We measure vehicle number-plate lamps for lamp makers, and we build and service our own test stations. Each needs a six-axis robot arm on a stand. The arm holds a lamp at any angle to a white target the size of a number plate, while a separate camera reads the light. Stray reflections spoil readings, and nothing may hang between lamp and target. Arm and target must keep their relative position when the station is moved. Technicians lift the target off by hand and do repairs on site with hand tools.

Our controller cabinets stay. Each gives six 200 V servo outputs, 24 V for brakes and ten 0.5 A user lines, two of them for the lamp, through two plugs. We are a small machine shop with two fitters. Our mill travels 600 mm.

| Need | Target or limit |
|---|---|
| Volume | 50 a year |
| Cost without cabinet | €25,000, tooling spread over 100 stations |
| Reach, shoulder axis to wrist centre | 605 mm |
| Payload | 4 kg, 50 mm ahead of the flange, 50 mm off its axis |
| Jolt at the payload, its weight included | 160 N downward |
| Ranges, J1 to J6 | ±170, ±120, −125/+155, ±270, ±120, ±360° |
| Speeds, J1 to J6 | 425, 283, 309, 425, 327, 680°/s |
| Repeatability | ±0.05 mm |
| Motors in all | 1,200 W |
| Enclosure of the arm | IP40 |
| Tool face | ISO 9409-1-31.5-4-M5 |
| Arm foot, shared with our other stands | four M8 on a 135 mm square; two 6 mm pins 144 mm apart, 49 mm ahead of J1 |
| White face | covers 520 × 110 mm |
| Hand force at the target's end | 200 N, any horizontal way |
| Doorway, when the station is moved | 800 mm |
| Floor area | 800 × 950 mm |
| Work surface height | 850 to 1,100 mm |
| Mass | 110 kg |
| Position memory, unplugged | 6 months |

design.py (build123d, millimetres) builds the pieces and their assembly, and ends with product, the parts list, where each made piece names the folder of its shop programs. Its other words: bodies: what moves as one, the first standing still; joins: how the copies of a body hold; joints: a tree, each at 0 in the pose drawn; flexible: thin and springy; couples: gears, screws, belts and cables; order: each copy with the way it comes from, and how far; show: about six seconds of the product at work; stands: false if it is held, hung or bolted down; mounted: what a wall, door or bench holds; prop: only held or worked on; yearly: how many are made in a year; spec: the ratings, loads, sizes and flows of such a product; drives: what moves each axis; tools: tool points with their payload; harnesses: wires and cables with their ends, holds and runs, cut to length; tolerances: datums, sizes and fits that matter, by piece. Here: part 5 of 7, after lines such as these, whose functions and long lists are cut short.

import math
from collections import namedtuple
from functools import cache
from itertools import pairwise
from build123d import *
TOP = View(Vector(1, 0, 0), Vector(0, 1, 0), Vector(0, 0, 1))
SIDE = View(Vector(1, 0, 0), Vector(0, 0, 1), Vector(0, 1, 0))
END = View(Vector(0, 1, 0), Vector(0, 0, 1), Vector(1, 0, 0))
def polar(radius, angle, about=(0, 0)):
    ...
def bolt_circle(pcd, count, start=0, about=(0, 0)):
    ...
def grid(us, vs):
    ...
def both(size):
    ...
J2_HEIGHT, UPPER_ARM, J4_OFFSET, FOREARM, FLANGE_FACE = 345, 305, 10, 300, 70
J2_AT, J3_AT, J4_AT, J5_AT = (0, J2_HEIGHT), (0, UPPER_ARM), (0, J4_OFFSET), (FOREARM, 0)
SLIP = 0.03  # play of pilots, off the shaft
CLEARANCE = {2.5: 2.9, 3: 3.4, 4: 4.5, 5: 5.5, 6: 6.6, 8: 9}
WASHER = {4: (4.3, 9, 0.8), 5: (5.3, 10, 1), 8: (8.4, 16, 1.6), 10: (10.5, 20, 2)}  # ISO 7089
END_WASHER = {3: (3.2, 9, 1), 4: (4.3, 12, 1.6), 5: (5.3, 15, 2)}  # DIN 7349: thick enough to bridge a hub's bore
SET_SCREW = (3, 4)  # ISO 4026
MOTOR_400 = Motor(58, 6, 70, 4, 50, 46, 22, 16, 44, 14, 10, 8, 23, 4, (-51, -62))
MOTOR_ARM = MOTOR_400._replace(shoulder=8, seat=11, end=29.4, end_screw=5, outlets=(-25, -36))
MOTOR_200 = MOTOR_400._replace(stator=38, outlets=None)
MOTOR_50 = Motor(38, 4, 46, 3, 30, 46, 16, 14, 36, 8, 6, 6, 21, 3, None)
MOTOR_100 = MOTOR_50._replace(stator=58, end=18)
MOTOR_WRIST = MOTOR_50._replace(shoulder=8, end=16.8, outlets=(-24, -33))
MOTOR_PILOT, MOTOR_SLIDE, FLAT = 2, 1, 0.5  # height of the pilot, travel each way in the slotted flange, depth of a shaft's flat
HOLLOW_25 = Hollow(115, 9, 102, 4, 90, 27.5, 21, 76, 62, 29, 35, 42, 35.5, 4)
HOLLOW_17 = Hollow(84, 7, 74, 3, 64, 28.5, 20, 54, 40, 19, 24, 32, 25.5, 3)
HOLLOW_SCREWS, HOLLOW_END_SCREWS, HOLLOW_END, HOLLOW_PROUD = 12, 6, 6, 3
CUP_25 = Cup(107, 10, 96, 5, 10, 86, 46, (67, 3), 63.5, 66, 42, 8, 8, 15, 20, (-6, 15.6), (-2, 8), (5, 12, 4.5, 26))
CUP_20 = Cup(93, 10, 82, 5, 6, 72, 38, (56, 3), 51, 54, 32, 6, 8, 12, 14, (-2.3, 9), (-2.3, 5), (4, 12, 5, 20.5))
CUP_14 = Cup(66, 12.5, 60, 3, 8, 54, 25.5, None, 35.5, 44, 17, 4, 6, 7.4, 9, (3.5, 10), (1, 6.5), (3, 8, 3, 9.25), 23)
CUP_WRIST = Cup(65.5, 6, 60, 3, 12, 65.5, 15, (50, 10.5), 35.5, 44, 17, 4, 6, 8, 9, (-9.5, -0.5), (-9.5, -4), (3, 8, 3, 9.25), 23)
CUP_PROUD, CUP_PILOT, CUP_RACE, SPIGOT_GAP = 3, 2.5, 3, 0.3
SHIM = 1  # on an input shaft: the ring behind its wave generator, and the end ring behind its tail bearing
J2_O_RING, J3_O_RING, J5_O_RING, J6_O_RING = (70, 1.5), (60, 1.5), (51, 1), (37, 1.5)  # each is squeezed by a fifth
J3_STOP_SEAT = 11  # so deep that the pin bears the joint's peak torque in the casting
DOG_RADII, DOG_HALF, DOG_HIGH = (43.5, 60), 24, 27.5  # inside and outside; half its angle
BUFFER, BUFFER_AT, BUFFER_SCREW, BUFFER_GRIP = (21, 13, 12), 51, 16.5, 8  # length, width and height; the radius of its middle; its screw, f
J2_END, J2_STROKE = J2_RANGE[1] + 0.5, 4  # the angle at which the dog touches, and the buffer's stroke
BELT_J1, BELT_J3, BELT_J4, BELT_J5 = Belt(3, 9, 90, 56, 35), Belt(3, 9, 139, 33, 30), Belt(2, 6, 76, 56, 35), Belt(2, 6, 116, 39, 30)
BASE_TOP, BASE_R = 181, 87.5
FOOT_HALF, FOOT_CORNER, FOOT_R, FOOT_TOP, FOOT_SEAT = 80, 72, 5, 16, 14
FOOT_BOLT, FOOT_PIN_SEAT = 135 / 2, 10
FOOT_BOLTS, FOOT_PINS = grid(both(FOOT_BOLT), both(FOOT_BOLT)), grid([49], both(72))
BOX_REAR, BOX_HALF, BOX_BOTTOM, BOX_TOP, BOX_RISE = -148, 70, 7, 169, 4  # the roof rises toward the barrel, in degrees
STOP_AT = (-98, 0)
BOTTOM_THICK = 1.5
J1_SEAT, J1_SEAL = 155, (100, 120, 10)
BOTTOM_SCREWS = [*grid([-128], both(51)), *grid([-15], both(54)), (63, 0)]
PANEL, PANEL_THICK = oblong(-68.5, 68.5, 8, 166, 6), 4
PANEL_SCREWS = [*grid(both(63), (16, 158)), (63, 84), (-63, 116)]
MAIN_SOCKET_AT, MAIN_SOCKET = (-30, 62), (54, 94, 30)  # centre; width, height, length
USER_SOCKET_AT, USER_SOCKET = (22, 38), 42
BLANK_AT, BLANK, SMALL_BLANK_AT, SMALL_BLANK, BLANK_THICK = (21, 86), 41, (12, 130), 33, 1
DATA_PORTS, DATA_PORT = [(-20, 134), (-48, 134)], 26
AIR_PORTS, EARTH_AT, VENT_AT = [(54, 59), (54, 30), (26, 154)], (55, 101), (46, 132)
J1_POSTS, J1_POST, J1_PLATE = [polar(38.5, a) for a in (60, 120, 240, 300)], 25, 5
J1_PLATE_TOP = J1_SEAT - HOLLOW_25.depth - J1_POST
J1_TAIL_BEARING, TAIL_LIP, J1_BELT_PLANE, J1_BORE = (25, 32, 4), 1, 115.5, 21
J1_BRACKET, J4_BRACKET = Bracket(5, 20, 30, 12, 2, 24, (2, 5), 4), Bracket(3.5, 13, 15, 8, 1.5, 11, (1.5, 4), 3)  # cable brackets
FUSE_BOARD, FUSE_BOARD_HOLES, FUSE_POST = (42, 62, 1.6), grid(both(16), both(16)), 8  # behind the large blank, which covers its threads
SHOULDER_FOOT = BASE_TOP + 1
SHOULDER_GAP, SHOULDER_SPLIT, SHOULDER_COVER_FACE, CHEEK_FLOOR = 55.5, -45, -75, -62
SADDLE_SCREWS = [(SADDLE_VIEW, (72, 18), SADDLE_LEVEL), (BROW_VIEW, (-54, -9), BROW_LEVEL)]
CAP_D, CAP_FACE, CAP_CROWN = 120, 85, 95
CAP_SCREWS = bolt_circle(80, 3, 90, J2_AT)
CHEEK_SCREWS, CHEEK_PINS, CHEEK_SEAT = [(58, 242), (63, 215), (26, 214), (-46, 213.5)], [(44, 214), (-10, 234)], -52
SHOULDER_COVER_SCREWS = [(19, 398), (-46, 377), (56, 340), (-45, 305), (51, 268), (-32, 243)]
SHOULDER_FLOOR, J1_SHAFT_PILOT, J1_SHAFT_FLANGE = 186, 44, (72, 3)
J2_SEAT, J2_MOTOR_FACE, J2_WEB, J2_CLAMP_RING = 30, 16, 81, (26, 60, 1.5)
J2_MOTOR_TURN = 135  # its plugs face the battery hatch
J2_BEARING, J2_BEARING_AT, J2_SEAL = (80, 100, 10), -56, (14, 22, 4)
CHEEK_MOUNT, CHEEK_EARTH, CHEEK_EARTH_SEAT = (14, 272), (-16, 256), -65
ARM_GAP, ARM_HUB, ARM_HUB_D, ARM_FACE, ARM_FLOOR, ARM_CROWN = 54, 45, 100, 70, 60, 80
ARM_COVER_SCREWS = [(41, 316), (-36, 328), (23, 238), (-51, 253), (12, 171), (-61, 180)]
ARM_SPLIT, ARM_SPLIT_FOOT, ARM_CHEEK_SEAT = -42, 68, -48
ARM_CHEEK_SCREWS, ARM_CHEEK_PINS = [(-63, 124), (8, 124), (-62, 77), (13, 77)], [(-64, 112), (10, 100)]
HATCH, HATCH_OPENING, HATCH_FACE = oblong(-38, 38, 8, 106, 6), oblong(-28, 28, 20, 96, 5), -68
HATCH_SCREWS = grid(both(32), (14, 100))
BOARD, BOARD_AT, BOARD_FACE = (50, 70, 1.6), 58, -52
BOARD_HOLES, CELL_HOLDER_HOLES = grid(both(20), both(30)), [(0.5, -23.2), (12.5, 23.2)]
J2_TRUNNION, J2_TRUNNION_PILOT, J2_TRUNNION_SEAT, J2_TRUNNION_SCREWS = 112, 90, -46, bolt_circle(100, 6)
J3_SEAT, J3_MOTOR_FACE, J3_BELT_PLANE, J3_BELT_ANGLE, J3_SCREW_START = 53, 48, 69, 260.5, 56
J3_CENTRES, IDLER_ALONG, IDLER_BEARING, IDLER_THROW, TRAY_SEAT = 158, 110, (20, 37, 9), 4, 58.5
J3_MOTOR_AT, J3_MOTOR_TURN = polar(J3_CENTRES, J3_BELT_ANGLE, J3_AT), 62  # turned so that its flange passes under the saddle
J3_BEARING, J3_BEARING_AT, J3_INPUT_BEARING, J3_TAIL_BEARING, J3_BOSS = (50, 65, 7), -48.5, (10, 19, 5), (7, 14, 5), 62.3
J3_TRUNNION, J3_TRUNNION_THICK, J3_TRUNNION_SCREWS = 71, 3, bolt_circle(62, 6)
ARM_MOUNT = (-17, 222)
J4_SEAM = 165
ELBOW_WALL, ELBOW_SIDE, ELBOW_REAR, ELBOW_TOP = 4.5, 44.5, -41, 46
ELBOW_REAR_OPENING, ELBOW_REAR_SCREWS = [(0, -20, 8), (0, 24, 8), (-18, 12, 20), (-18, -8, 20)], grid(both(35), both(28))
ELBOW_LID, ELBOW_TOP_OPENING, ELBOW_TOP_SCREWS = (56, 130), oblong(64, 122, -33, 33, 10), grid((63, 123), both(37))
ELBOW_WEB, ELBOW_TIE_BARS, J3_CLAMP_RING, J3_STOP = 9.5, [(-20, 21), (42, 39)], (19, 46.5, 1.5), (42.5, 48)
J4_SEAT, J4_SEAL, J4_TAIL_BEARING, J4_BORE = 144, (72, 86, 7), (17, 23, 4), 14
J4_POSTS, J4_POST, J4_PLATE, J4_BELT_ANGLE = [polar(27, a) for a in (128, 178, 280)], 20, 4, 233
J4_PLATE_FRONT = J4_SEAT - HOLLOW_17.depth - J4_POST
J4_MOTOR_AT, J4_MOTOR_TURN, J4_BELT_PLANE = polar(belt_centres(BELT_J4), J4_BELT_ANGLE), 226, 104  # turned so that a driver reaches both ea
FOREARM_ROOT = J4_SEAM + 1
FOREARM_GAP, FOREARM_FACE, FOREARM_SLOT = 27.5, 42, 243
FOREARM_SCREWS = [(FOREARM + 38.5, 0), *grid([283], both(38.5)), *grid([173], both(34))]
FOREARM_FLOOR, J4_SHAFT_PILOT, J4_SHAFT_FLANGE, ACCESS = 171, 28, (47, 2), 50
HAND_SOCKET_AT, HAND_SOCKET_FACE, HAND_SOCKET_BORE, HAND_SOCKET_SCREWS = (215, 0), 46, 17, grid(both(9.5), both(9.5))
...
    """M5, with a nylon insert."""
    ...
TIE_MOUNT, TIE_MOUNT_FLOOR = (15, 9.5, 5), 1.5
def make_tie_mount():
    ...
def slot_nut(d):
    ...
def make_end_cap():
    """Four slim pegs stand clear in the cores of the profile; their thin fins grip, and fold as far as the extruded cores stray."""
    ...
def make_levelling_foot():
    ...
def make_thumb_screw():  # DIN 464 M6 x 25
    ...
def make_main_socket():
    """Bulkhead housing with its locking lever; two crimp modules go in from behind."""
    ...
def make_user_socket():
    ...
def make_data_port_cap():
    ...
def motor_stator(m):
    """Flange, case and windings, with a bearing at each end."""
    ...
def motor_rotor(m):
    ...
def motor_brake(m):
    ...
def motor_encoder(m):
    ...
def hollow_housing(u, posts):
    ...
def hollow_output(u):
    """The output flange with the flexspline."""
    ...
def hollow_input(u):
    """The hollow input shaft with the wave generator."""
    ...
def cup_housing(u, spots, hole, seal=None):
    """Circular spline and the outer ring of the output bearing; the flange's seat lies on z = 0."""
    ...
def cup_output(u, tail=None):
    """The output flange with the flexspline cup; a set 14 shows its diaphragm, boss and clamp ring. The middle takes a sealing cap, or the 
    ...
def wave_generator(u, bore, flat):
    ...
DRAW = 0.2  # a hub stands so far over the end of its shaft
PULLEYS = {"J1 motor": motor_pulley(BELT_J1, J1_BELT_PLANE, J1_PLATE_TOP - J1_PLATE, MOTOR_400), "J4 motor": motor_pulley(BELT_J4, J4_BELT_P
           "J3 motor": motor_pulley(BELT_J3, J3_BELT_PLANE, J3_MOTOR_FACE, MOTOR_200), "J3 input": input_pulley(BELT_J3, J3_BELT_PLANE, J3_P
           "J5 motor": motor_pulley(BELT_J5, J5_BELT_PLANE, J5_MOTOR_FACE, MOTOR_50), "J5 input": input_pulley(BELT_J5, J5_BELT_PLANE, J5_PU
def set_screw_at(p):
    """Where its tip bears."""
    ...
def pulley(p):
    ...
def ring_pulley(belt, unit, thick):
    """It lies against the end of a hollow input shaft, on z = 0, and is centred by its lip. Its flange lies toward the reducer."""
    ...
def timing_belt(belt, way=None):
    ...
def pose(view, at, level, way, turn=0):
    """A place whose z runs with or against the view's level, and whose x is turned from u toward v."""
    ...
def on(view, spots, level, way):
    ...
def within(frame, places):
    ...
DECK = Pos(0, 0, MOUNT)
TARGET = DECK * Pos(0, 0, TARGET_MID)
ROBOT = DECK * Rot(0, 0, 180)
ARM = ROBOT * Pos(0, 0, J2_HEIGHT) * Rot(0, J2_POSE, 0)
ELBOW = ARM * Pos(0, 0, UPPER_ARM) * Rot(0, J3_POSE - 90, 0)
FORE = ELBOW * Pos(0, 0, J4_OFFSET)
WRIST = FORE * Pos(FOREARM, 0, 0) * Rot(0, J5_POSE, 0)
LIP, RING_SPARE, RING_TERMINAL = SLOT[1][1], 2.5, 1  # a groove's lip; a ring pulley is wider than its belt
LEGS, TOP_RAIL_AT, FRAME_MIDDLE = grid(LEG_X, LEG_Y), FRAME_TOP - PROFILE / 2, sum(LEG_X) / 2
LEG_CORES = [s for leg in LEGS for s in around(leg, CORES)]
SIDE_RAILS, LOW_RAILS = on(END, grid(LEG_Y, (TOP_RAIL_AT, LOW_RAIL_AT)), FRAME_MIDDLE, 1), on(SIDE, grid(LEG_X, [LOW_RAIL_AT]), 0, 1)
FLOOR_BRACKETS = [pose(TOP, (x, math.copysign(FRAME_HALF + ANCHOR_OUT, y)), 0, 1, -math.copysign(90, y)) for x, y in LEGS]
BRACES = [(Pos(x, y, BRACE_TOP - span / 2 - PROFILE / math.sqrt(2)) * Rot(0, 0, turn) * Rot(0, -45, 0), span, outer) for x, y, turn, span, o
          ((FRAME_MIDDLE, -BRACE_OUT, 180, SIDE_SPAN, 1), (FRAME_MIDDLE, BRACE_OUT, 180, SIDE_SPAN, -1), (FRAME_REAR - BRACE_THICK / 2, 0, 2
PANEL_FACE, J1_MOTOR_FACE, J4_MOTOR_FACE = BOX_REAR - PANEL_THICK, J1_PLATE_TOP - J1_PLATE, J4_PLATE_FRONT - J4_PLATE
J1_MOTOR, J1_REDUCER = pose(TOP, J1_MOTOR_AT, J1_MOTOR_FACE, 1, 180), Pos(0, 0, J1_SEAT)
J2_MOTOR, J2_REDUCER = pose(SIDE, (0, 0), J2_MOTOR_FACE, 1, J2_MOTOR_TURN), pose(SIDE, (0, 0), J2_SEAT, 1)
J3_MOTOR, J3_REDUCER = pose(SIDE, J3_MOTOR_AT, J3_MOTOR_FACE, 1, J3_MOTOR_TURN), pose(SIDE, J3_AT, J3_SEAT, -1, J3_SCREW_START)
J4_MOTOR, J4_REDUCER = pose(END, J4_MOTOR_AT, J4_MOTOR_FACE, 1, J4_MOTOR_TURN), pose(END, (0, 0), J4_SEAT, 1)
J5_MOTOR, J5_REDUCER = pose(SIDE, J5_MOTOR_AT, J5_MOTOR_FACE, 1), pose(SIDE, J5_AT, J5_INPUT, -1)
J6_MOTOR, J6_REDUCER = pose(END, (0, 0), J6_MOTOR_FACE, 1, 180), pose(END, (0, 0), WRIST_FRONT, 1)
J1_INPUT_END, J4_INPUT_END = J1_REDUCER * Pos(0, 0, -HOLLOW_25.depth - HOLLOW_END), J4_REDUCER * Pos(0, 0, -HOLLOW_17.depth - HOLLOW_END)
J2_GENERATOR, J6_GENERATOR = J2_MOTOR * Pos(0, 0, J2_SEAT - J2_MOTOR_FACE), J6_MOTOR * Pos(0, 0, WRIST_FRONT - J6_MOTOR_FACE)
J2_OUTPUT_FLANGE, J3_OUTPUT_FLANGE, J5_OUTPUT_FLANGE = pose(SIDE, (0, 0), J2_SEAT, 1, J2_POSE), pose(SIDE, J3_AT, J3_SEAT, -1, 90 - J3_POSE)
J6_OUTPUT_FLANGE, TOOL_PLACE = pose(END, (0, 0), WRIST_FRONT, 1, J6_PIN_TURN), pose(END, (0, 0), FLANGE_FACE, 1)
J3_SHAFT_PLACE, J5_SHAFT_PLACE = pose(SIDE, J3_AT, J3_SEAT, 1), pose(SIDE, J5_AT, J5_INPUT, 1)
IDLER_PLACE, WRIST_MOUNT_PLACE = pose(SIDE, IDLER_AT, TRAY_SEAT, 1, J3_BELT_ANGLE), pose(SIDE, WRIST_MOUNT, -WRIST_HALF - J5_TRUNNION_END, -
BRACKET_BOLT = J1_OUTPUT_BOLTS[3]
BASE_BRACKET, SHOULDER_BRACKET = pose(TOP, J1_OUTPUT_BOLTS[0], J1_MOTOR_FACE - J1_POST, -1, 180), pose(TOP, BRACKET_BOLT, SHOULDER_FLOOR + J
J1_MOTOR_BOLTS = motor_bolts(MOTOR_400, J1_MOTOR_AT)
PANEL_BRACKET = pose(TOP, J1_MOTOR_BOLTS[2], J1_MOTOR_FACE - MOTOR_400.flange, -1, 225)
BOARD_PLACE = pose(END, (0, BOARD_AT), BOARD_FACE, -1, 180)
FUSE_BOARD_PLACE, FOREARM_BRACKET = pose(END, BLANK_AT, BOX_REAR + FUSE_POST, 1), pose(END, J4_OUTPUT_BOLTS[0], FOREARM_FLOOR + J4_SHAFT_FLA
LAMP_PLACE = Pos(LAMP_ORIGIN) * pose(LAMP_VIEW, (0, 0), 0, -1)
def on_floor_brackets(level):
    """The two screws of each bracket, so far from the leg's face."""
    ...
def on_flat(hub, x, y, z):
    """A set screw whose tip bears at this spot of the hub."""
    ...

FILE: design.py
def output_pin(flange, cup):
    return [flange * Pos(*at, cup.length + cup.pin[2] - cup.pin[1]) for at in output_pins(cup)]


# The places of each piece's copies, under the body that carries them
PLACES = {
    "station": {
        "Cross rail": on(SIDE, grid(LEG_X, [TOP_RAIL_AT]), 0, 1),
        "Side rail": SIDE_RAILS,
        "Low cross rail": LOW_RAILS,
        "Leg": on(TOP, LEGS, LEG_MIDDLE, 1),
        "Near brace": [BRACES[0][0]],
        "Far brace": [BRACES[1][0]],
        "Rear brace": [BRACES[2][0]],
        "Side rail screw": [rail_at * s for rail_at in SIDE_RAILS for end in (1, -1) for s in on(TOP, CORES, end * (SIDE_SPAN / 2 + LIP), end)],
        "Low rail screw": [rail_at * s for rail_at in LOW_RAILS for end in (1, -1) for s in on(TOP, CORES, end * (CROSS_SPAN / 2 + LIP), end)],
        "Leg screw": on(TOP, LEG_CORES, LEG_FOOT + LEG + LIP, 1),

        "Brace screw": [at * pose(BRACE_VIEW, s, level - end * BRACE_GRIP, -end) for at, span, outer in BRACES for s, level, end in brace_screws(span, outer)],
        "Slot nut": [at * pose(BRACE_VIEW, s, level + end * LIP, -end) for at, span, outer in BRACES for s, level, end in brace_screws(span, outer)],
        "End cap": [s for end in (1, -1) for s in on(SIDE, grid(LEG_X, [TOP_RAIL_AT]), end * CROSS_RAIL / 2, end)],
        "Foot plate": on(TOP, LEGS, LEG_FOOT, 1),
        "Foot plate screw": on(TOP, LEG_CORES, LEG_FOOT - FOOT_PLATE_GRIP, -1),
        "Levelling foot": on(TOP, LEGS, 0, 1),
        "Foot lock nut": on(TOP, LEGS, LEG_FOOT - FOOT_PLATE, -1),
        "Floor bracket": FLOOR_BRACKETS,
        "Floor bracket nut": on_floor_brackets(-LIP),
        "Floor bracket washer": on_floor_brackets(FLOOR_THICK),
        "Floor bracket screw": on_floor_brackets(FLOOR_THICK + WASHER[8][2]),
        "Floor anchor": FLOOR_BRACKETS,
        "Anchor washer": [at * Pos(0, 0, FLOOR_THICK) for at in FLOOR_BRACKETS],
        "Anchor nut": [at * Pos(0, 0, FLOOR_THICK + WASHER[ANCHOR][2]) for at in FLOOR_BRACKETS],
        "Common plate": [DECK],
        "Plate screw": within(DECK, on(TOP, PLATE_SCREWS, -PLATE_THICK - LIP, -1)),
        "Post foot": [DECK],
        "Near post side": [DECK],
        "Far post side": [DECK],
        "Post web": [DECK],
        "Post foot screw": within(DECK, on(TOP, POST_FOOT_SCREWS, POST_GRIP, 1)),
        "Post side screw": within(DECK, on(TOP, POST_SIDE_SCREWS, POST_THICK - POST_GRIP, -1)),
        "Web screw": within(DECK, [s for side in (1, -1) for s in on(SIDE, WEB_SPOTS, side * POST_HALF, side)]),
        "Post head": [TARGET],
        "Head screw": within(TARGET, on(END, HEAD_SCREWS, POST_FRONT - POST_GRIP, -1)),
        "Target pin": within(TARGET, on(END, TARGET_PINS, TARGET_PIN_SEAT, -1)),
        "Target carrier": within(TARGET, [pose(END, (0, 0), CARRIER_FACE, 1)]),
        "Target": within(TARGET, [pose(END, (0, 0), TARGET_FACE, 1)]),
        "Handle": within(TARGET, on(END, grid(both(HANDLE_AT), [0]), TARGET_BACK, 1)),
        "Handle screw": within(TARGET, on(END, HANDLE_SCREWS, TARGET_BACK + HANDLE_GRIP, 1)),
        "Target thumb screw": within(TARGET, on(END, TARGET_SCREWS, POST_FRONT, 1)),
        "Base": [ROBOT],
        "Foot washer": within(ROBOT, on(TOP, FOOT_BOLTS, FOOT_SEAT, 1)),
        "Foot screw": within(ROBOT, on(TOP, FOOT_BOLTS, FOOT_SEAT + WASHER[8][2], 1)),
        "Locating pin": within(ROBOT, on(TOP, FOOT_PINS[:1], -FOOT_PIN_SEAT, 1)),
        "Diamond pin": within(ROBOT, on(TOP, FOOT_PINS[1:], -FOOT_PIN_SEAT, 1)),
        "J1 stop screw": within(ROBOT, on(TOP, [STOP_AT], BASE_TOP, 1)),
        "Bottom cover": within(ROBOT, [Pos(0, 0, BOX_BOTTOM - BOTTOM_THICK)]),
        "Bottom cover screw": within(ROBOT, on(TOP, BOTTOM_SCREWS, BOX_BOTTOM - BOTTOM_THICK, -1)),
        "Connector panel": within(ROBOT, [pose(END, (0, 0), PANEL_FACE, 1)]),
        "Panel screw": within(ROBOT, on(END, PANEL_SCREWS, PANEL_FACE, -1)),
        "Large blank": within(ROBOT, on(END, [BLANK_AT], PANEL_FACE, -1)),
        "Small blank": within(ROBOT, on(END, [SMALL_BLANK_AT], PANEL_FACE, -1)),
        "Main socket": within(ROBOT, on(END, [MAIN_SOCKET_AT], PANEL_FACE, 1)),
        "Main socket screw": within(ROBOT, on(END, PANEL_MAIN_SCREWS, PANEL_FACE - 4, -1)),
        "User socket": within(ROBOT, on(END, [USER_SOCKET_AT], PANEL_FACE, 1)),
        "Data port cap": within(ROBOT, on(END, DATA_PORTS, PANEL_FACE, 1)),
        "Socket screw": within(ROBOT, on(END, PANEL_USER_SCREWS + PANEL_PORT_SCREWS, PANEL_FACE - 2, -1)),
        "Air port plug": within(ROBOT, on(END, AIR_PORTS, PANEL_FACE, -1)),
        "Option plug": within(ROBOT, on(END, [VENT_AT], PANEL_FACE, -1)),
        "Earth screw": within(ROBOT, on(END, [EARTH_AT], PANEL_FACE, -1)),
        "Earth nut": within(ROBOT, on(END, [EARTH_AT], BOX_REAR + RING_TERMINAL, 1)),
        "Fuse board standoff": within(ROBOT, [FUSE_BOARD_PLACE * s for s in on(TOP, FUSE_BOARD_HOLES, -FUSE_POST, 1)]),
        "Fuse board": within(ROBOT, [FUSE_BOARD_PLACE]),
        "Fuse board screw": within(ROBOT, [FUSE_BOARD_PLACE * s for s in on(TOP, FUSE_BOARD_HOLES, FUSE_BOARD[2], 1)]),
        "J1 reducer housing": within(ROBOT, [J1_REDUCER]),
        "J1 flange screw": within(ROBOT, on(TOP, J1_FLANGE_BOLTS, J1_SEAT + HOLLOW_25.thick, 1)),
        "J1 seal": within(ROBOT, [pose(TOP, (0, 0), BASE_TOP - 1, -1)]),
        "J1 standoff": within(ROBOT, on(TOP, J1_POSTS, J1_PLATE_TOP + J1_POST, -1)),
        "J1 motor plate": within(ROBOT, [Pos(0, 0, J1_MOTOR_FACE)]),
        "J1 plate screw": within(ROBOT, on(TOP, J1_POSTS, J1_MOTOR_FACE, -1)),
        "J1 tail bearing outer ring": within(ROBOT, [pose(TOP, (0, 0), J1_MOTOR_FACE + TAIL_LIP, 1)]),
        "J1 motor stator": within(ROBOT, [J1_MOTOR]),
        "J1 motor brake": within(ROBOT, [J1_MOTOR]),
        "J1 motor encoder": within(ROBOT, [J1_MOTOR]),
        "J1 motor screw": within(ROBOT, [pose(TOP, s, J1_MOTOR_FACE - MOTOR_400.flange - J1_BRACKET.thick * (s == J1_MOTOR_BOLTS[2]), -1) for s in J1_MOTOR_BOLTS]),
        "Panel cable bracket": within(ROBOT, [PANEL_BRACKET]),
        "J1 belt": within(ROBOT, [pose(TOP, (0, 0), J1_BELT_PLANE, 1, 180)]),
        "Bracket standoff": within(ROBOT, on(TOP, J1_OUTPUT_BOLTS[:1], J1_MOTOR_FACE, -1)),
        "Base cable bracket": within(ROBOT, [BASE_BRACKET]),
        "Bracket screw": within(ROBOT, [BASE_BRACKET * Pos(0, 0, J1_BRACKET.thick)]),
    },
    "shoulder": {
        "J1 flexspline": within(ROBOT, [J1_REDUCER]),
        "J1 tail bearing inner ring": within(ROBOT, [pose(TOP, (0, 0), J1_MOTOR_FACE + TAIL_LIP, 1)]),
        "Shoulder": [ROBOT],
        "Shoulder cheek": [ROBOT],
        "J1 hollow shaft": within(ROBOT, [Pos(0, 0, SHOULDER_FLOOR)]),
        "J1 liner": within(ROBOT, [Pos(0, 0, SHOULDER_FLOOR)]),
        "J1 wear sleeve": within(ROBOT, [pose(TOP, (0, 0), SHOULDER_FOOT, -1)]),
        "Shoulder cable bracket": within(ROBOT, [SHOULDER_BRACKET]),
        "J1 output screw": within(ROBOT, [pose(TOP, s, SHOULDER_FLOOR + J1_SHAFT_FLANGE[1] + J1_BRACKET.thick * (s == BRACKET_BOLT), 1) for s in J1_OUTPUT_BOLTS]),
        "Shoulder cheek screw": within(ROBOT, on(SIDE, CHEEK_SCREWS, CHEEK_SEAT, -1)),
        "Shoulder cheek pin": within(ROBOT, on(SIDE, CHEEK_PINS, SHOULDER_SPLIT + 4, -1)),
        "J2 clamp ring": within(ROBOT, [pose(SIDE, J2_AT, J2_WEB, 1)]),
        "J2 output screw": within(ROBOT, on(SIDE, J2_OUTPUT_BOLTS, J2_WEB + J2_CLAMP_RING[2], 1)),
        "J2 buffer": within(ROBOT, [pose(SIDE, off_flank(side, BUFFER_AT, 0, J2_END, J2_AT), BUFFER_SEAT, -1, 90 - side * (DOG_HALF + J2_END + 90)) for side in (1, -1)]),
        "J2 buffer screw": within(ROBOT, on(SIDE, BUFFER_SCREWS, BUFFER_SEAT - BUFFER_GRIP, -1)),
        "Shoulder cap": within(ROBOT, [Pos(0, CAP_FACE, J2_HEIGHT)]),
        "Shoulder cover": [ROBOT],
        "Saddle cover": [ROBOT],
        "Shoulder cap screw": within(ROBOT, on(SIDE, CAP_SCREWS, CAP_FACE + COVER_GRIP, 1)),
        "Shoulder cover screw": within(ROBOT, on(SIDE, SHOULDER_COVER_SCREWS, SHOULDER_COVER_FACE - COVER_GRIP, -1)),
        "Saddle cover screw": within(ROBOT, [pose(view, at, level, 1) for view, at, level in SADDLE_SCREWS]),
        "Shoulder tie mount": within(ROBOT, [pose(SIDE, CHEEK_MOUNT, CHEEK_FLOOR - 1, -1, 90)]),
        "Shoulder tie mount screw": within(ROBOT, on(SIDE, [CHEEK_MOUNT], CHEEK_FLOOR - 1 - TIE_MOUNT_FLOOR, -1)),
        "Shoulder earth screw": within(ROBOT, on(SIDE, [CHEEK_EARTH], CHEEK_EARTH_SEAT - RING_TERMINAL, -1)),
        "J2 flexspline": within(ARM, [J2_OUTPUT_FLANGE]),
        "J2 output pin": within(ARM, output_pin(J2_OUTPUT_FLANGE, CUP_25)),
        "J2 sealing cap": within(ARM, [J2_REDUCER * Pos(0, 0, CUP_25.length)]),
        "J2 bearing outer ring": within(ARM, [pose(SIDE, (0, 0), J2_BEARING_AT, -1)]),
    },
    "J1 input": {
        "J1 wave generator": within(ROBOT, [J1_REDUCER]),
        "J1 input pulley": within(ROBOT, [J1_INPUT_END]),
        "J1 pulley screw": within(ROBOT, [J1_INPUT_END * s for s in on(TOP, bolt_circle(HOLLOW_25.end_pcd, HOLLOW_END_SCREWS), -BELT_J1.width - RING_SPARE, -1)]),
    },
    "J1 rotor": {
        "J1 motor rotor": within(ROBOT, [J1_MOTOR]),
        "J1 motor pulley": within(ROBOT, [J1_MOTOR * Pos(0, 0, MOTOR_400.shoulder)]),
        "J1 motor set screw": within(ROBOT, on_flat(J1_MOTOR * Pos(0, 0, MOTOR_400.shoulder), *set_screw_at(PULLEYS["J1 motor"]))),
        "J1 shaft end washer": within(ROBOT, [J1_MOTOR * Pos(0, 0, MOTOR_400.end + DRAW)]),
        "J1 shaft end screw": within(ROBOT, [J1_MOTOR * Pos(0, 0, MOTOR_400.end + DRAW + END_WASHER[4][2])]),
    },
    "upper arm": {
        "Upper arm": [ARM],
        "Arm cheek": [ARM],
        "J2 motor stator": within(ARM, [J2_MOTOR]),
        "J2 motor brake": within(ARM, [J2_MOTOR]),
        "J2 motor encoder": within(ARM, [J2_MOTOR]),
        "J2 motor screw": within(ARM, on(SIDE, motor_bolts(MOTOR_ARM, turn=J2_MOTOR_TURN), J2_MOTOR_FACE - MOTOR_ARM.flange, -1)),
        "J2 seal": within(ARM, [pose(SIDE, (0, 0), J2_HUB_ROOM - J2_SEAL[2], 1)]),
        "J2 reducer housing": within(ARM, [J2_REDUCER]),
        "J2 O-ring": within(ARM, [J2_REDUCER * Pos(0, 0, 0.4 * J2_O_RING[1])]),
        "J2 flange screw": within(ARM, on(SIDE, [s for s in J2_FLANGE_BOLTS if s not in DOG_BOLTS], DOG_FOOT, 1)),
        "J2 stop dog": within(ARM, [pose(SIDE, (0, 0), DOG_FOOT + DOG_HIGH, -1)]),
        "J2 dog screw": within(ARM, on(SIDE, DOG_BOLTS, DOG_FOOT + DOG_HIGH, 1)),
        "J2 trunnion": within(ARM, [pose(SIDE, (0, 0), J2_TRUNNION_SEAT, -1)]),
        "J2 trunnion screw": within(ARM, on(SIDE, J2_TRUNNION_SCREWS, J2_TRUNNION_SEAT - J2_TRUNNION_CUTS[0].floor, -1)),
        "J2 bearing inner ring": within(ARM, [pose(SIDE, (0, 0), J2_BEARING_AT, -1)]),
        "J3 motor stator": within(ARM, [J3_MOTOR]),
        "J3 motor brake": within(ARM, [J3_MOTOR]),
        "J3 motor encoder": within(ARM, [J3_MOTOR]),
        "J3 motor screw": within(ARM, on(SIDE, motor_bolts(MOTOR_200, J3_MOTOR_AT, J3_MOTOR_TURN), J3_MOTOR_FACE - MOTOR_200.flange, -1)),
        "J3 belt": within(ARM, [pose(SIDE, J3_AT, J3_BELT_PLANE, 1, J3_BELT_ANGLE)]),
        "J3 idler eccentric": within(ARM, [IDLER_PLACE]),
        "J3 idler inner ring": within(ARM, [IDLER_PLACE * Pos(0, 0, IDLER_FOOT)]),
        "J3 idler screw": within(ARM, [IDLER_PLACE * Pos(IDLER_THROW, 0, IDLER_GRIP)]),
        "J3 reducer housing": within(ARM, [J3_REDUCER]),
        "J3 O-ring": within(ARM, [J3_REDUCER * Pos(0, 0, 0.4 * J3_O_RING[1])]),
        "J3 flange washer": within(ARM, on(SIDE, J3_FLANGE_BOLTS, TRAY_SEAT, 1)),
        "J3 flange screw": within(ARM, on(SIDE, J3_FLANGE_BOLTS, TRAY_SEAT + WASHER[5][2], 1)),
        "J3 input bearing outer ring": within(ARM, [pose(SIDE, J3_AT, J3_RECESS, 1)]),
        "J3 bearing outer ring": within(ARM, [pose(SIDE, J3_AT, J3_BEARING_AT, -1)]),
        "Arm cheek screw": within(ARM, on(SIDE, ARM_CHEEK_SCREWS, ARM_CHEEK_SEAT, -1)),
        "Arm cheek pin": within(ARM, on(SIDE, ARM_CHEEK_PINS, ARM_SPLIT + 4, -1)),
        "Left arm cover": [ARM],
        "Right arm cover": [ARM],
        "Battery hatch": [ARM],
        "Left arm cover screw": within(ARM, on(SIDE, ARM_COVER_SCREWS, ARM_FACE + COVER_GRIP, 1)),
        "Right arm cover screw": within(ARM, on(SIDE, ARM_COVER_SCREWS, -ARM_FACE - COVER_GRIP, -1)),
        "Battery hatch screw": within(ARM, on(END, HATCH_SCREWS, HATCH_FACE - COVER_GRIP, -1)),
        "Backup board": within(ARM, [BOARD_PLACE]),
        "Board screw": within(ARM, [BOARD_PLACE * s for s in on(TOP, BOARD_HOLES, BOARD[2], 1)]),
        "Arm tie mount": within(ARM, [pose(SIDE, ARM_MOUNT, -ARM_FLOOR - 1, -1, 90)]),
        "Arm tie mount screw": within(ARM, on(SIDE, [ARM_MOUNT], -ARM_FLOOR - 1 - TIE_MOUNT_FLOOR, -1)),
    },
    "J2 rotor": {
        "J2 motor rotor": within(ARM, [J2_MOTOR]),
        "J2 wave generator": within(ARM, [J2_GENERATOR]),
        "J2 shaft end washer": within(ARM, [J2_MOTOR * Pos(0, 0, MOTOR_ARM.end + DRAW)]),
        "J2 shaft end screw": within(ARM, [J2_MOTOR * Pos(0, 0, MOTOR_ARM.end + DRAW + END_WASHER[5][2])]),
    },
    "J3 rotor": {
        "J3 motor rotor": within(ARM, [J3_MOTOR]),
        "J3 motor pulley": within(ARM, [J3_MOTOR * Pos(0, 0, MOTOR_200.shoulder)]),
        "J3 motor set screw": within(ARM, on_flat(J3_MOTOR * Pos(0, 0, MOTOR_200.shoulder), *set_screw_at(PULLEYS["J3 motor"]))),
        "J3 shaft end washer": within(ARM, [J3_MOTOR * Pos(0, 0, MOTOR_200.end + DRAW)]),
        "J3 shaft end screw": within(ARM, [J3_MOTOR * Pos(0, 0, MOTOR_200.end + DRAW + END_WASHER[4][2])]),
    },
    "J3 idler": {
        "J3 idler outer ring": within(ARM, [IDLER_PLACE * Pos(0, 0, IDLER_FOOT)]),
    },
    "elbow": {
        "J3 flexspline": within(ARM, [J3_OUTPUT_FLANGE]),
        "J3 output pin": within(ARM, output_pin(J3_OUTPUT_FLANGE, CUP_20)),
        "J3 end ring": within(ARM, [J3_REDUCER * Pos(0, 0, J3_TAIL)]),
        "J3 tail bearing outer ring": within(ARM, [pose(SIDE, J3_AT, J3_SEAT - J3_TAIL, 1)]),
        "J3 bearing inner ring": within(ARM, [pose(SIDE, J3_AT, J3_BEARING_AT, -1)]),
        "Elbow": [ELBOW],
        "J3 trunnion": within(ELBOW, [pose(SIDE, (0, 0), -ELBOW_SIDE, -1)]),
        "J3 trunnion screw": within(ELBOW, on(SIDE, J3_TRUNNION_SCREWS, -ELBOW_SIDE - J3_TRUNNION_THICK, -1)),
        "J3 stop pin": within(ELBOW, on(SIDE, [polar(*J3_STOP)], J3_STOP_SEAT - ELBOW_SIDE, -1)),
        "J3 clamp ring": within(ELBOW, [pose(SIDE, (0, 0), ELBOW_WEB, -1)]),
        "J3 output screw": within(ELBOW, on(SIDE, J3_OUTPUT_BOLTS, ELBOW_WEB - J3_CLAMP_RING[2], -1)),
        "Elbow rear cover": [ELBOW],
        "Elbow top cover": [ELBOW],
        "Elbow rear cover screw": within(ELBOW, on(END, ELBOW_REAR_SCREWS, ELBOW_REAR - COVER_GRIP, -1)),
        "Elbow top cover screw": within(ELBOW, on(TOP, ELBOW_TOP_SCREWS, ELBOW_TOP + COVER_GRIP, 1)),
        "J4 reducer housing": within(FORE, [J4_REDUCER]),
        "J4 flange screw": within(FORE, on(END, bolt_circle(HOLLOW_17.pcd, HOLLOW_SCREWS), J4_SEAT + HOLLOW_17.thick, 1)),
        "J4 seal": within(FORE, [pose(END, (0, 0), J4_SEAM - 1, -1)]),
        "J4 standoff": within(FORE, on(END, J4_POSTS, J4_PLATE_FRONT + J4_POST, -1)),
        "J4 motor plate": within(FORE, [pose(END, (0, 0), J4_MOTOR_FACE, 1)]),
        "J4 plate screw": within(FORE, on(END, J4_POSTS, J4_MOTOR_FACE, -1)),
        "J4 tail bearing outer ring": within(FORE, [pose(END, (0, 0), J4_MOTOR_FACE + TAIL_LIP, 1)]),
        "J4 motor stator": within(FORE, [J4_MOTOR]),
        "J4 motor brake": within(FORE, [J4_MOTOR]),
        "J4 motor encoder": within(FORE, [J4_MOTOR]),
        "J4 motor screw": within(FORE, on(END, J4_MOTOR_BOLTS, J4_MOTOR_FACE - MOTOR_100.flange, -1)),
        "J4 belt": within(FORE, [pose(END, (0, 0), J4_BELT_PLANE, 1, J4_BELT_ANGLE)]),
    },
    "J3 input": {
        "J3 wave generator": within(ARM, [pose(SIDE, J3_AT, J3_SEAT, -1)]),
        "J3 input bearing inner ring": within(ARM, [pose(SIDE, J3_AT, J3_RECESS, 1)]),
        "J3 tail bearing inner ring": within(ARM, [pose(SIDE, J3_AT, J3_SEAT - J3_TAIL, 1)]),
        "J3 input shaft": within(ARM, [J3_SHAFT_PLACE]),
        "J3 shim ring": within(ARM, [J3_REDUCER * Pos(0, 0, CUP_20.hub[0] - SHIM)]),
        "J3 input pulley": within(ARM, [pose(SIDE, J3_AT, J3_PULLEY_AT, 1)]),
        "J3 input set screw": within(ARM, on_flat(pose(SIDE, J3_AT, J3_PULLEY_AT, 1) * Pos(-SLIP, 0, 0), *set_screw_at(PULLEYS["J3 input"]))),
        "J3 input end washer": within(ARM, [J3_SHAFT_PLACE * Pos(0, 0, J3_INPUT_SHAFT[-1][1] + DRAW)]),
        "J3 input end screw": within(ARM, [J3_SHAFT_PLACE * Pos(0, 0, J3_INPUT_SHAFT[-1][1] + DRAW + END_WASHER[4][2])]),
    },

    "forearm": {
        "J4 flexspline": within(FORE, [J4_REDUCER]),
        "J4 tail bearing inner ring": within(FORE, [pose(END, (0, 0), J4_MOTOR_FACE + TAIL_LIP, 1)]),
        "Forearm": [FORE],
        "J4 hollow shaft": within(FORE, [pose(END, (0, 0), FOREARM_FLOOR, 1)]),
        "J4 liner": within(FORE, [pose(END, (0, 0), FOREARM_FLOOR, 1)]),
        "J4 wear sleeve": within(FORE, [pose(END, (0, 0), FOREARM_ROOT, -1)]),
        "J4 cable bracket": within(FORE, [FOREARM_BRACKET]),
        "J4 output screw": within(FORE, [pose(END, s, FOREARM_FLOOR + J4_SHAFT_FLANGE[1] + J4_BRACKET.thick * (s == J4_OUTPUT_BOLTS[0]), 1) for s in J4_OUTPUT_BOLTS]),
        "Access plug": within(FORE, [pose(END, (0, 0), FOREARM_SLOT, 1)]),
        "J5 motor stator": within(FORE, [J5_MOTOR]),
        "J5 motor brake": within(FORE, [J5_MOTOR]),
        "J5 motor encoder": within(FORE, [J5_MOTOR]),
        "J5 motor screw": within(FORE, on(SIDE, motor_bolts(MOTOR_50, J5_MOTOR_AT), J5_MOTOR_FACE - MOTOR_50.flange, -1)),
        "J5 belt": within(FORE, [pose(SIDE, J5_AT, J5_BELT_PLANE, 1, 180)]),
        "J5 reducer housing": within(FORE, [J5_REDUCER]),
        "J5 O-ring": within(FORE, [J5_REDUCER * Pos(0, 0, 0.4 * J5_O_RING[1])]),
        "J5 bearing cap": within(FORE, [J5_SHAFT_PLACE]),
        "J5 flange screw": within(FORE, on(SIDE, J5_FLANGE_BOLTS, J5_INPUT + J5_CAP, 1)),
        "J5 input bearing outer ring": within(FORE, [J5_SHAFT_PLACE * Pos(0, 0, J5_CAP_BOSS)]),
        "J5 bearing outer ring": within(FORE, [pose(SIDE, J5_AT, J5_BEARING_AT, -1)]),
        "Left forearm cover": [FORE],
        "Right forearm cover": [FORE],
        "Left forearm cover screw": within(FORE, on(SIDE, FOREARM_SCREWS, FOREARM_FACE + COVER_GRIP, 1)),
        "Right forearm cover screw": within(FORE, on(SIDE, FOREARM_SCREWS, -FOREARM_FACE - COVER_GRIP, -1)),
        "Forearm tie mount": within(FORE, on(SIDE, [FOREARM_MOUNT], -FOREARM_FACE, -1)),
        "Forearm tie mount screw": within(FORE, on(SIDE, [FOREARM_MOUNT], -FOREARM_FACE - TIE_MOUNT_FLOOR, -1)),
        "Hand socket": within(FORE, on(TOP, [HAND_SOCKET_AT], HAND_SOCKET_FACE, 1)),
        "Hand socket screw": within(FORE, on(TOP, around(HAND_SOCKET_AT, HAND_SOCKET_SCREWS), HAND_SOCKET_FACE + 2, 1)),
        "Hand air plug": within(FORE, on(TOP, HAND_AIR_PORTS, HAND_SOCKET_FACE, 1)),
    },
    "J4 input": {
        "J4 wave generator": within(FORE, [J4_REDUCER]),
        "J4 input pulley": within(FORE, [J4_INPUT_END]),
        "J4 pulley screw": within(FORE, [J4_INPUT_END * s for s in on(TOP, bolt_circle(HOLLOW_17.end_pcd, HOLLOW_END_SCREWS), -BELT_J4.width - RING_SPARE, -1)]),
    },
    "J4 rotor": {
        "J4 motor rotor": within(FORE, [J4_MOTOR]),
        "J4 motor pulley": within(FORE, [J4_MOTOR * Pos(0, 0, MOTOR_100.shoulder)]),
        "J4 motor set screw": within(FORE, on_flat(J4_MOTOR * Pos(0, 0, MOTOR_100.shoulder), *set_screw_at(PULLEYS["J4 motor"]))),
        "J4 shaft end washer": within(FORE, [J4_MOTOR * Pos(0, 0, MOTOR_100.end + DRAW)]),
        "J4 shaft end screw": within(FORE, [J4_MOTOR * Pos(0, 0, MOTOR_100.end + DRAW + END_WASHER[3][2])]),
    },
    "J5 rotor": {
        "J5 motor rotor": within(FORE, [J5_MOTOR]),
        "J5 motor pulley": within(FORE, [J5_MOTOR * Pos(0, 0, MOTOR_50.shoulder)]),
        "J5 motor set screw": within(FORE, on_flat(J5_MOTOR * Pos(0, 0, MOTOR_50.shoulder), *set_screw_at(PULLEYS["J5 motor"]))),
        "J5 shaft end washer": within(FORE, [J5_MOTOR * Pos(0, 0, MOTOR_50.end + DRAW)]),
        "J5 shaft end screw": within(FORE, [J5_MOTOR * Pos(0, 0, MOTOR_50.end + DRAW + END_WASHER[3][2])]),
    },
    "wrist": {
        "J5 flexspline": within(FORE, [J5_OUTPUT_FLANGE]),
        "J5 output pin": within(FORE, output_pin(J5_OUTPUT_FLANGE, CUP_14)),
        "J5 end ring": within(FORE, [J5_REDUCER * Pos(0, 0, J5_TAIL)]),
        "J5 tail bearing outer ring": within(FORE, [J5_SHAFT_PLACE * Pos(0, 0, -J5_TAIL)]),
        "J5 bearing inner ring": within(FORE, [pose(SIDE, J5_AT, J5_BEARING_AT, -1)]),
        "Wrist": [WRIST],
        "J5 trunnion": within(WRIST, [pose(SIDE, (0, 0), -WRIST_HALF, -1)]),
        "J5 trunnion screw": within(WRIST, on(SIDE, J5_TRUNNION_SCREWS, -WRIST_HALF - J5_TRUNNION_CUTS[0].floor, -1)),
        "Wrist tie mount": within(WRIST, [WRIST_MOUNT_PLACE]),
        "Wrist tie mount screw": within(WRIST, [WRIST_MOUNT_PLACE * Pos(0, 0, TIE_MOUNT_FLOOR)]),
        "Tool socket": within(WRIST, on(TOP, [TOOL_SOCKET_AT], TOOL_SOCKET_SEAT, 1)),
        "Tool socket screw": within(WRIST, on(TOP, around(TOOL_SOCKET_AT, TOOL_SOCKET_SCREWS), TOOL_SOCKET_SEAT + 2, 1)),
        "Tool tie mount": within(WRIST, [Pos(*TOOL_MOUNT, TOOL_SOCKET_SEAT) * Rot(0, 0, TOOL_MOUNT_TURN)]),
        "Tool tie mount screw": within(WRIST, on(TOP, [TOOL_MOUNT], TOOL_SOCKET_SEAT + TIE_MOUNT_FLOOR, 1)),
        "J5 output screw": within(WRIST, on(SIDE, J5_OUTPUT_BOLTS, J5_OUTPUT + CUP_14.out_thick, 1)),
        "J6 motor stator": within(WRIST, [J6_MOTOR]),
        "J6 motor brake": within(WRIST, [J6_MOTOR]),
        "J6 motor encoder": within(WRIST, [J6_MOTOR]),
        "J6 motor screw": within(WRIST, on(END, motor_bolts(MOTOR_WRIST), J6_MOTOR_FACE - MOTOR_WRIST.flange, -1)),
        "J6 seal": within(WRIST, [pose(END, (0, 0), J6_GLAND - J6_SEAL[2], 1)]),
        "J6 reducer housing": within(WRIST, [J6_REDUCER]),
        "J6 O-ring": within(WRIST, [pose(END, (0, 0), J6_GLAND + 0.4 * J6_O_RING[1], 1)]),
        "J6 ring screw": within(WRIST, on(END, J6_SCREWS, J6_OUTPUT - CUP_PROUD, 1)),
        "J6 unit screw": within(WRIST, on(END, J6_UNIT_SCREWS, J6_OUTPUT - CUP_PROUD, 1)),
        "Wrist wire cover": within(WRIST, [pose(END, (0, 0), CHIN_FACE, 1)]),
        "Wrist wire cover screw": within(WRIST, on(END, WIRE_COVER_SCREWS, CHIN_FACE + WIRE_COVER_THICK, 1)),
        "Wrist cap": [WRIST],
        "Wrist cap screw": within(WRIST, on(END, WRIST_CAP_SCREWS, WRIST_REAR - COVER_GRIP, -1)),
    },
    "J5 input": {
        "J5 wave generator": within(FORE, [J5_REDUCER]),
        "J5 input bearing inner ring": within(FORE, [J5_SHAFT_PLACE * Pos(0, 0, J5_CAP_BOSS)]),
        "J5 tail bearing inner ring": within(FORE, [J5_SHAFT_PLACE * Pos(0, 0, -J5_TAIL)]),
        "J5 input shaft": within(FORE, [J5_SHAFT_PLACE]),
        "J5 shim ring": within(FORE, [J5_REDUCER * Pos(0, 0, CUP_14.hub[0] - SHIM)]),
        "J5 input pulley": within(FORE, [pose(SIDE, J5_AT, J5_PULLEY_AT, 1)]),
        "J5 input set screw": within(FORE, on_flat(pose(SIDE, J5_AT, J5_PULLEY_AT, 1) * Pos(-SLIP, 0, 0), *set_screw_at(PULLEYS["J5 input"]))),
        "J5 input end washer": within(FORE, [J5_SHAFT_PLACE * Pos(0, 0, J5_INPUT_SHAFT[-1][1] + DRAW)]),
        "J5 input end screw": within(FORE, [J5_SHAFT_PLACE * Pos(0, 0, J5_INPUT_SHAFT[-1][1] + DRAW + END_WASHER[3][2])]),
    },
    "J6 rotor": {
        "J6 motor rotor": within(WRIST, [J6_MOTOR]),
        "J6 wave generator": within(WRIST, [J6_GENERATOR]),
        "J6 shaft end washer": within(WRIST, [J6_MOTOR * Pos(0, 0, MOTOR_WRIST.end + DRAW)]),
        "J6 shaft end screw": within(WRIST, [J6_MOTOR * Pos(0, 0, MOTOR_WRIST.end + DRAW + END_WASHER[3][2])]),
    },
    "flange": {
        "J6 flexspline": within(WRIST, [J6_OUTPUT_FLANGE]),
        "J6 output pin": within(WRIST, output_pin(J6_OUTPUT_FLANGE, CUP_WRIST)),
        "Tool flange": within(WRIST, [TOOL_PLACE]),
        "Tool flange screw": within(WRIST, on(END, J6_OUTPUT_BOLTS, J6_OUTPUT - CUP_WRIST.out_thick, -1)),
        "Grease plug": within(WRIST, [TOOL_PLACE * Pos(0, 0, -FLANGE_STEP)]),
        "Tool pin": within(WRIST, on(END, [FLANGE_PIN], FLANGE_FACE - 4.5, 1)),
        "Holder spacer": within(WRIST, [TOOL_PLACE]),
        "Holder back plate": [WRIST],
        "Holder lead grommet": within(WRIST, on(END, [HOLDER_LEAD_AT], HOLDER_FRONT, 1)),
        "Holder screw": within(WRIST, on(END, FLANGE_THREADS, HOLDER_SEAT, 1)),
        "Left gusset": within(WRIST, [pose(SIDE, (0, 0), HOLDER_HALF - GUSSET_THICK / 2, -1)]),
        "Right gusset": within(WRIST, [pose(SIDE, (0, 0), GUSSET_THICK / 2 - HOLDER_HALF, -1)]),
        "Left gusset screw": within(WRIST, on(SIDE, GUSSET_SCREWS, HOLDER_HALF, 1)),
        "Right gusset screw": within(WRIST, on(SIDE, GUSSET_SCREWS, -HOLDER_HALF, -1)),
        "Lamp plate": within(WRIST, [LAMP_PLACE]),
        "Lamp plate screw": within(WRIST, [LAMP_PLACE * s for s in on(TOP, LAMP_PLATE_SCREWS, LAMP_PLATE[1], 1)]),
        "Lamp under test": within(WRIST, [LAMP_PLACE * Pos(LAMP_AT, 0, 0)]),
    },
}
PLACE = {name: places for pieces in PLACES.values() for name, places in pieces.items()}


def placed(piece, name):
    return [place * piece for place in PLACE[name]]


if __name__ == "__main__":
    assembly = Compound(children=[
        *placed(make_cross_rail(), "Cross rail"),  # Cross rail
        *placed(make_side_rail(), "Side rail"),  # Side rail
        *placed(make_low_cross_rail(), "Low cross rail"),  # Low cross rail
        *placed(make_leg(), "Leg"),  # Leg
        *placed(make_near_brace(), "Near brace"),  # Near brace
        *placed(make_far_brace(), "Far brace"),  # Far brace
        *placed(make_rear_brace(), "Rear brace"),  # Rear brace
        *placed(button_screw(8, 20), "Side rail screw"),  # Side rail screw
        *placed(button_screw(8, 20), "Low rail screw"),  # Low rail screw
        *placed(button_screw(8, 20), "Leg screw"),  # Leg screw
        *placed(sunk_screw(6, 20), "Brace screw"),  # Brace screw
        *placed(slot_nut(6), "Slot nut"),  # Slot nut
        *placed(make_end_cap(), "End cap"),  # End cap
        *placed(make_foot_plate(), "Foot plate"),  # Foot plate
        *placed(cap_screw(8, 25), "Foot plate screw"),  # Foot plate screw
        *placed(make_levelling_foot(), "Levelling foot"),  # Levelling foot
        *placed(hexagon(18, 6, 12), "Foot lock nut"),  # Foot lock nut
        *placed(make_floor_bracket(), "Floor bracket"),  # Floor bracket
        *placed(slot_nut(8), "Floor bracket nut"),  # Floor bracket nut
        *placed(ring(*WASHER[8]), "Floor bracket washer"),  # Floor bracket washer
        *placed(cap_screw(8, 16), "Floor bracket screw"),  # Floor bracket screw
        *placed(make_floor_anchor(), "Floor anchor"),  # Floor anchor
        *placed(ring(*WASHER[ANCHOR]), "Anchor washer"),  # Anchor washer
        *placed(hexagon(16, 8.4, ANCHOR), "Anchor nut"),  # Anchor nut
        *placed(make_common_plate(), "Common plate"),  # Common plate
        *placed(button_screw(8, 12), "Plate screw"),  # Plate screw
        *placed(make_post_foot(), "Post foot"),  # Post foot
        *placed(make_near_post_side(), "Near post side"),  # Near post side
        *placed(make_far_post_side(), "Far post side"),  # Far post side
        *placed(make_post_web(), "Post web"),  # Post web
        *placed(cap_screw(6, 20), "Post foot screw"),  # Post foot screw
        *placed(cap_screw(6, 20), "Post side screw"),  # Post side screw
        *placed(cap_screw(6, 25), "Web screw"),  # Web screw
        *placed(make_post_head(), "Post head"),  # Post head
        *placed(cap_screw(6, 20), "Head screw"),  # Head screw
        *placed(make_target_pin(), "Target pin"),  # Target pin
        *placed(make_target_carrier(), "Target carrier"),  # Target carrier
        *placed(make_target(), "Target"),  # Target
        *placed(make_handle(), "Handle"),  # Handle
        *placed(cap_screw(4, 12), "Handle screw"),  # Handle screw
        *placed(make_thumb_screw(), "Target thumb screw"),  # Target thumb screw
        *placed(make_base(), "Base"),  # Base
        *placed(ring(*WASHER[8]), "Foot washer"),  # Foot washer
        *placed(cap_screw(8, 30), "Foot screw"),  # Foot screw
        *placed(dowel(6, 20), "Locating pin"),  # Locating pin
        *placed(make_diamond_pin(), "Diamond pin"),  # Diamond pin
        *placed(cap_screw(8, 12), "J1 stop screw"),  # J1 stop screw
        *placed(make_bottom_cover(), "Bottom cover"),  # Bottom cover
        *placed(button_screw(3, 8), "Bottom cover screw"),  # Bottom cover screw
        *placed(make_connector_panel(), "Connector panel"),  # Connector panel
        *placed(button_screw(4, 10), "Panel screw"),  # Panel screw
        *placed(make_large_blank(), "Large blank"),  # Large blank
        *placed(make_small_blank(), "Small blank"),  # Small blank
        *placed(make_main_socket(), "Main socket"),  # Main socket
        *placed(button_screw(4, 8), "Main socket screw"),  # Main socket screw
        *placed(make_user_socket(), "User socket"),  # User socket
        *placed(make_data_port_cap(), "Data port cap"),  # Data port cap
        *placed(button_screw(3, 6), "Socket screw"),  # Socket screw
        *placed(screw_plug(8, 5, 14, 4), "Air port plug"),  # Air port plug
        *placed(screw_plug(10, 5, 22, 4), "Option plug"),  # Option plug
        *placed(button_screw(5, 12), "Earth screw"),  # Earth screw
        *placed(make_earth_nut(), "Earth nut"),  # Earth nut
        *placed(hexagon(5.5, FUSE_POST, 3, PANEL_THICK, 5), "Fuse board standoff"),  # Fuse board standoff
        *placed(make_fuse_board(), "Fuse board"),  # Fuse board
        *placed(button_screw(3, 6), "Fuse board screw"),  # Fuse board screw
        *placed(hollow_housing(HOLLOW_25, J1_POSTS), "J1 reducer housing"),  # J1 reducer housing
        *placed(hollow_output(HOLLOW_25), "J1 flexspline"),  # J1 flexspline
        *placed(hollow_input(HOLLOW_25), "J1 wave generator"),  # J1 wave generator
        *placed(ring_pulley(BELT_J1, HOLLOW_25, BELT_J1.width + RING_SPARE), "J1 input pulley"),  # J1 input pulley
        *placed(cap_screw(3, 16), "J1 pulley screw"),  # J1 pulley screw
        *placed(cap_screw(4, 20), "J1 flange screw"),  # J1 flange screw
        *placed(lip_seal(*J1_SEAL), "J1 seal"),  # J1 seal
        *placed(hexagon(7, J1_POST, 4, 7, 10), "J1 standoff"),  # J1 standoff
        *placed(make_j1_motor_plate(), "J1 motor plate"),  # J1 motor plate
        *placed(cap_screw(4, 12), "J1 plate screw"),  # J1 plate screw
        *placed(bearing_outer(*J1_TAIL_BEARING), "J1 tail bearing outer ring"),  # J1 tail bearing outer ring
        *placed(bearing_inner(*J1_TAIL_BEARING), "J1 tail bearing inner ring"),  # J1 tail bearing inner ring
        *placed(motor_stator(MOTOR_400), "J1 motor stator"),  # J1 motor stator
        *placed(motor_brake(MOTOR_400), "J1 motor brake"),  # J1 motor brake
        *placed(motor_encoder(MOTOR_400), "J1 motor encoder"),  # J1 motor encoder
        *placed(motor_rotor(MOTOR_400), "J1 motor rotor"),  # J1 motor rotor
        *placed(cap_screw(4, 12), "J1 motor screw"),  # J1 motor screw
        *placed(make_cable_bracket(), "Panel cable bracket"),  # Panel cable bracket
        *placed(pulley(PULLEYS["J1 motor"]), "J1 motor pulley"),  # J1 motor pulley
        *placed(set_screw(*SET_SCREW), "J1 motor set screw"),  # J1 motor set screw
        *placed(timing_belt(BELT_J1), "J1 belt"),  # J1 belt
        *placed(ring(*END_WASHER[4]), "J1 shaft end washer"),  # J1 shaft end washer
        *placed(button_screw(4, 8), "J1 shaft end screw"),  # J1 shaft end screw
        *placed(hexagon(7, J1_POST, 4, 7, 10), "Bracket standoff"),  # Bracket standoff
        *placed(make_cable_bracket(), "Base cable bracket"),  # Base cable bracket
        *placed(cap_screw(4, 6), "Bracket screw"),  # Bracket screw
        *placed(make_shoulder(), "Shoulder"),  # Shoulder
        *placed(make_shoulder_cheek(), "Shoulder cheek"),  # Shoulder cheek
        *placed(make_j1_hollow_shaft(), "J1 hollow shaft"),  # J1 hollow shaft
        *placed(liner(J1_SHAFT), "J1 liner"),  # J1 liner
        *placed(wear_sleeve(J1_SEAL), "J1 wear sleeve"),  # J1 wear sleeve
        *placed(make_cable_bracket(), "Shoulder cable bracket"),  # Shoulder cable bracket
        *placed(cap_screw(4, 20), "J1 output screw"),  # J1 output screw
        *placed(cap_screw(5, 16), "Shoulder cheek screw"),  # Shoulder cheek screw
        *placed(dowel(4, 10), "Shoulder cheek pin"),  # Shoulder cheek pin
        *placed(make_j2_clamp_ring(), "J2 clamp ring"),  # J2 clamp ring
        *placed(cap_screw(8, 16), "J2 output screw"),  # J2 output screw
        *placed(make_j2_buffer(), "J2 buffer"),  # J2 buffer
        *placed(cap_screw(3, 16), "J2 buffer screw"),  # J2 buffer screw
        *placed(make_shoulder_cap(), "Shoulder cap"),  # Shoulder cap
        *placed(make_shoulder_cover(), "Shoulder cover"),  # Shoulder cover
        *placed(make_saddle_cover(), "Saddle cover"),  # Saddle cover
        *placed(button_screw(3, 8), "Shoulder cap screw"),  # Shoulder cap screw
        *placed(button_screw(3, 8), "Shoulder cover screw"),  # Shoulder cover screw
        *placed(button_screw(3, 8), "Saddle cover screw"),  # Saddle cover screw
        *placed(make_tie_mount(), "Shoulder tie mount"),  # Shoulder tie mount
        *placed(button_screw(3, 5), "Shoulder tie mount screw"),  # Shoulder tie mount screw
        *placed(button_screw(4, 6), "Shoulder earth screw"),  # Shoulder earth screw
        *placed(make_upper_arm(), "Upper arm"),  # Upper arm
        *placed(make_arm_cheek(), "Arm cheek"),  # Arm cheek
        *placed(motor_stator(MOTOR_ARM), "J2 motor stator"),  # J2 motor stator
        *placed(motor_brake(MOTOR_ARM), "J2 motor brake"),  # J2 motor brake
        *placed(motor_encoder(MOTOR_ARM), "J2 motor encoder"),  # J2 motor encoder
        *placed(motor_rotor(MOTOR_ARM), "J2 motor rotor"),  # J2 motor rotor
        *placed(cap_screw(4, 12), "J2 motor screw"),  # J2 motor screw
        *placed(lip_seal(*J2_SEAL), "J2 seal"),  # J2 seal
        *placed(cup_housing(CUP_25, J2_FLANGE_BOLTS, CLEARANCE[5], J2_O_RING), "J2 reducer housing"),  # J2 reducer housing
        *placed(cup_output(CUP_25), "J2 flexspline"),  # J2 flexspline
        *placed(dowel(*CUP_25.pin[:2]), "J2 output pin"),  # J2 output pin
        *placed(wave_generator(CUP_25, MOTOR_ARM.seat, FLAT), "J2 wave generator"),  # J2 wave generator
        *placed(o_ring(*J2_O_RING), "J2 O-ring"),  # J2 O-ring
        *placed(sealing_cap(CUP_25.centre), "J2 sealing cap"),  # J2 sealing cap
        *placed(ring(*END_WASHER[5]), "J2 shaft end washer"),  # J2 shaft end washer
        *placed(button_screw(5, 10), "J2 shaft end screw"),  # J2 shaft end screw
        *placed(cap_screw(5, 20), "J2 flange screw"),  # J2 flange screw
        *placed(make_j2_stop_dog(), "J2 stop dog"),  # J2 stop dog
        *placed(cap_screw(5, 50), "J2 dog screw"),  # J2 dog screw
        *placed(make_j2_trunnion(), "J2 trunnion"),  # J2 trunnion
        *placed(cap_screw(4, 12), "J2 trunnion screw"),  # J2 trunnion screw
        *placed(bearing_outer(*J2_BEARING), "J2 bearing outer ring"),  # J2 bearing outer ring
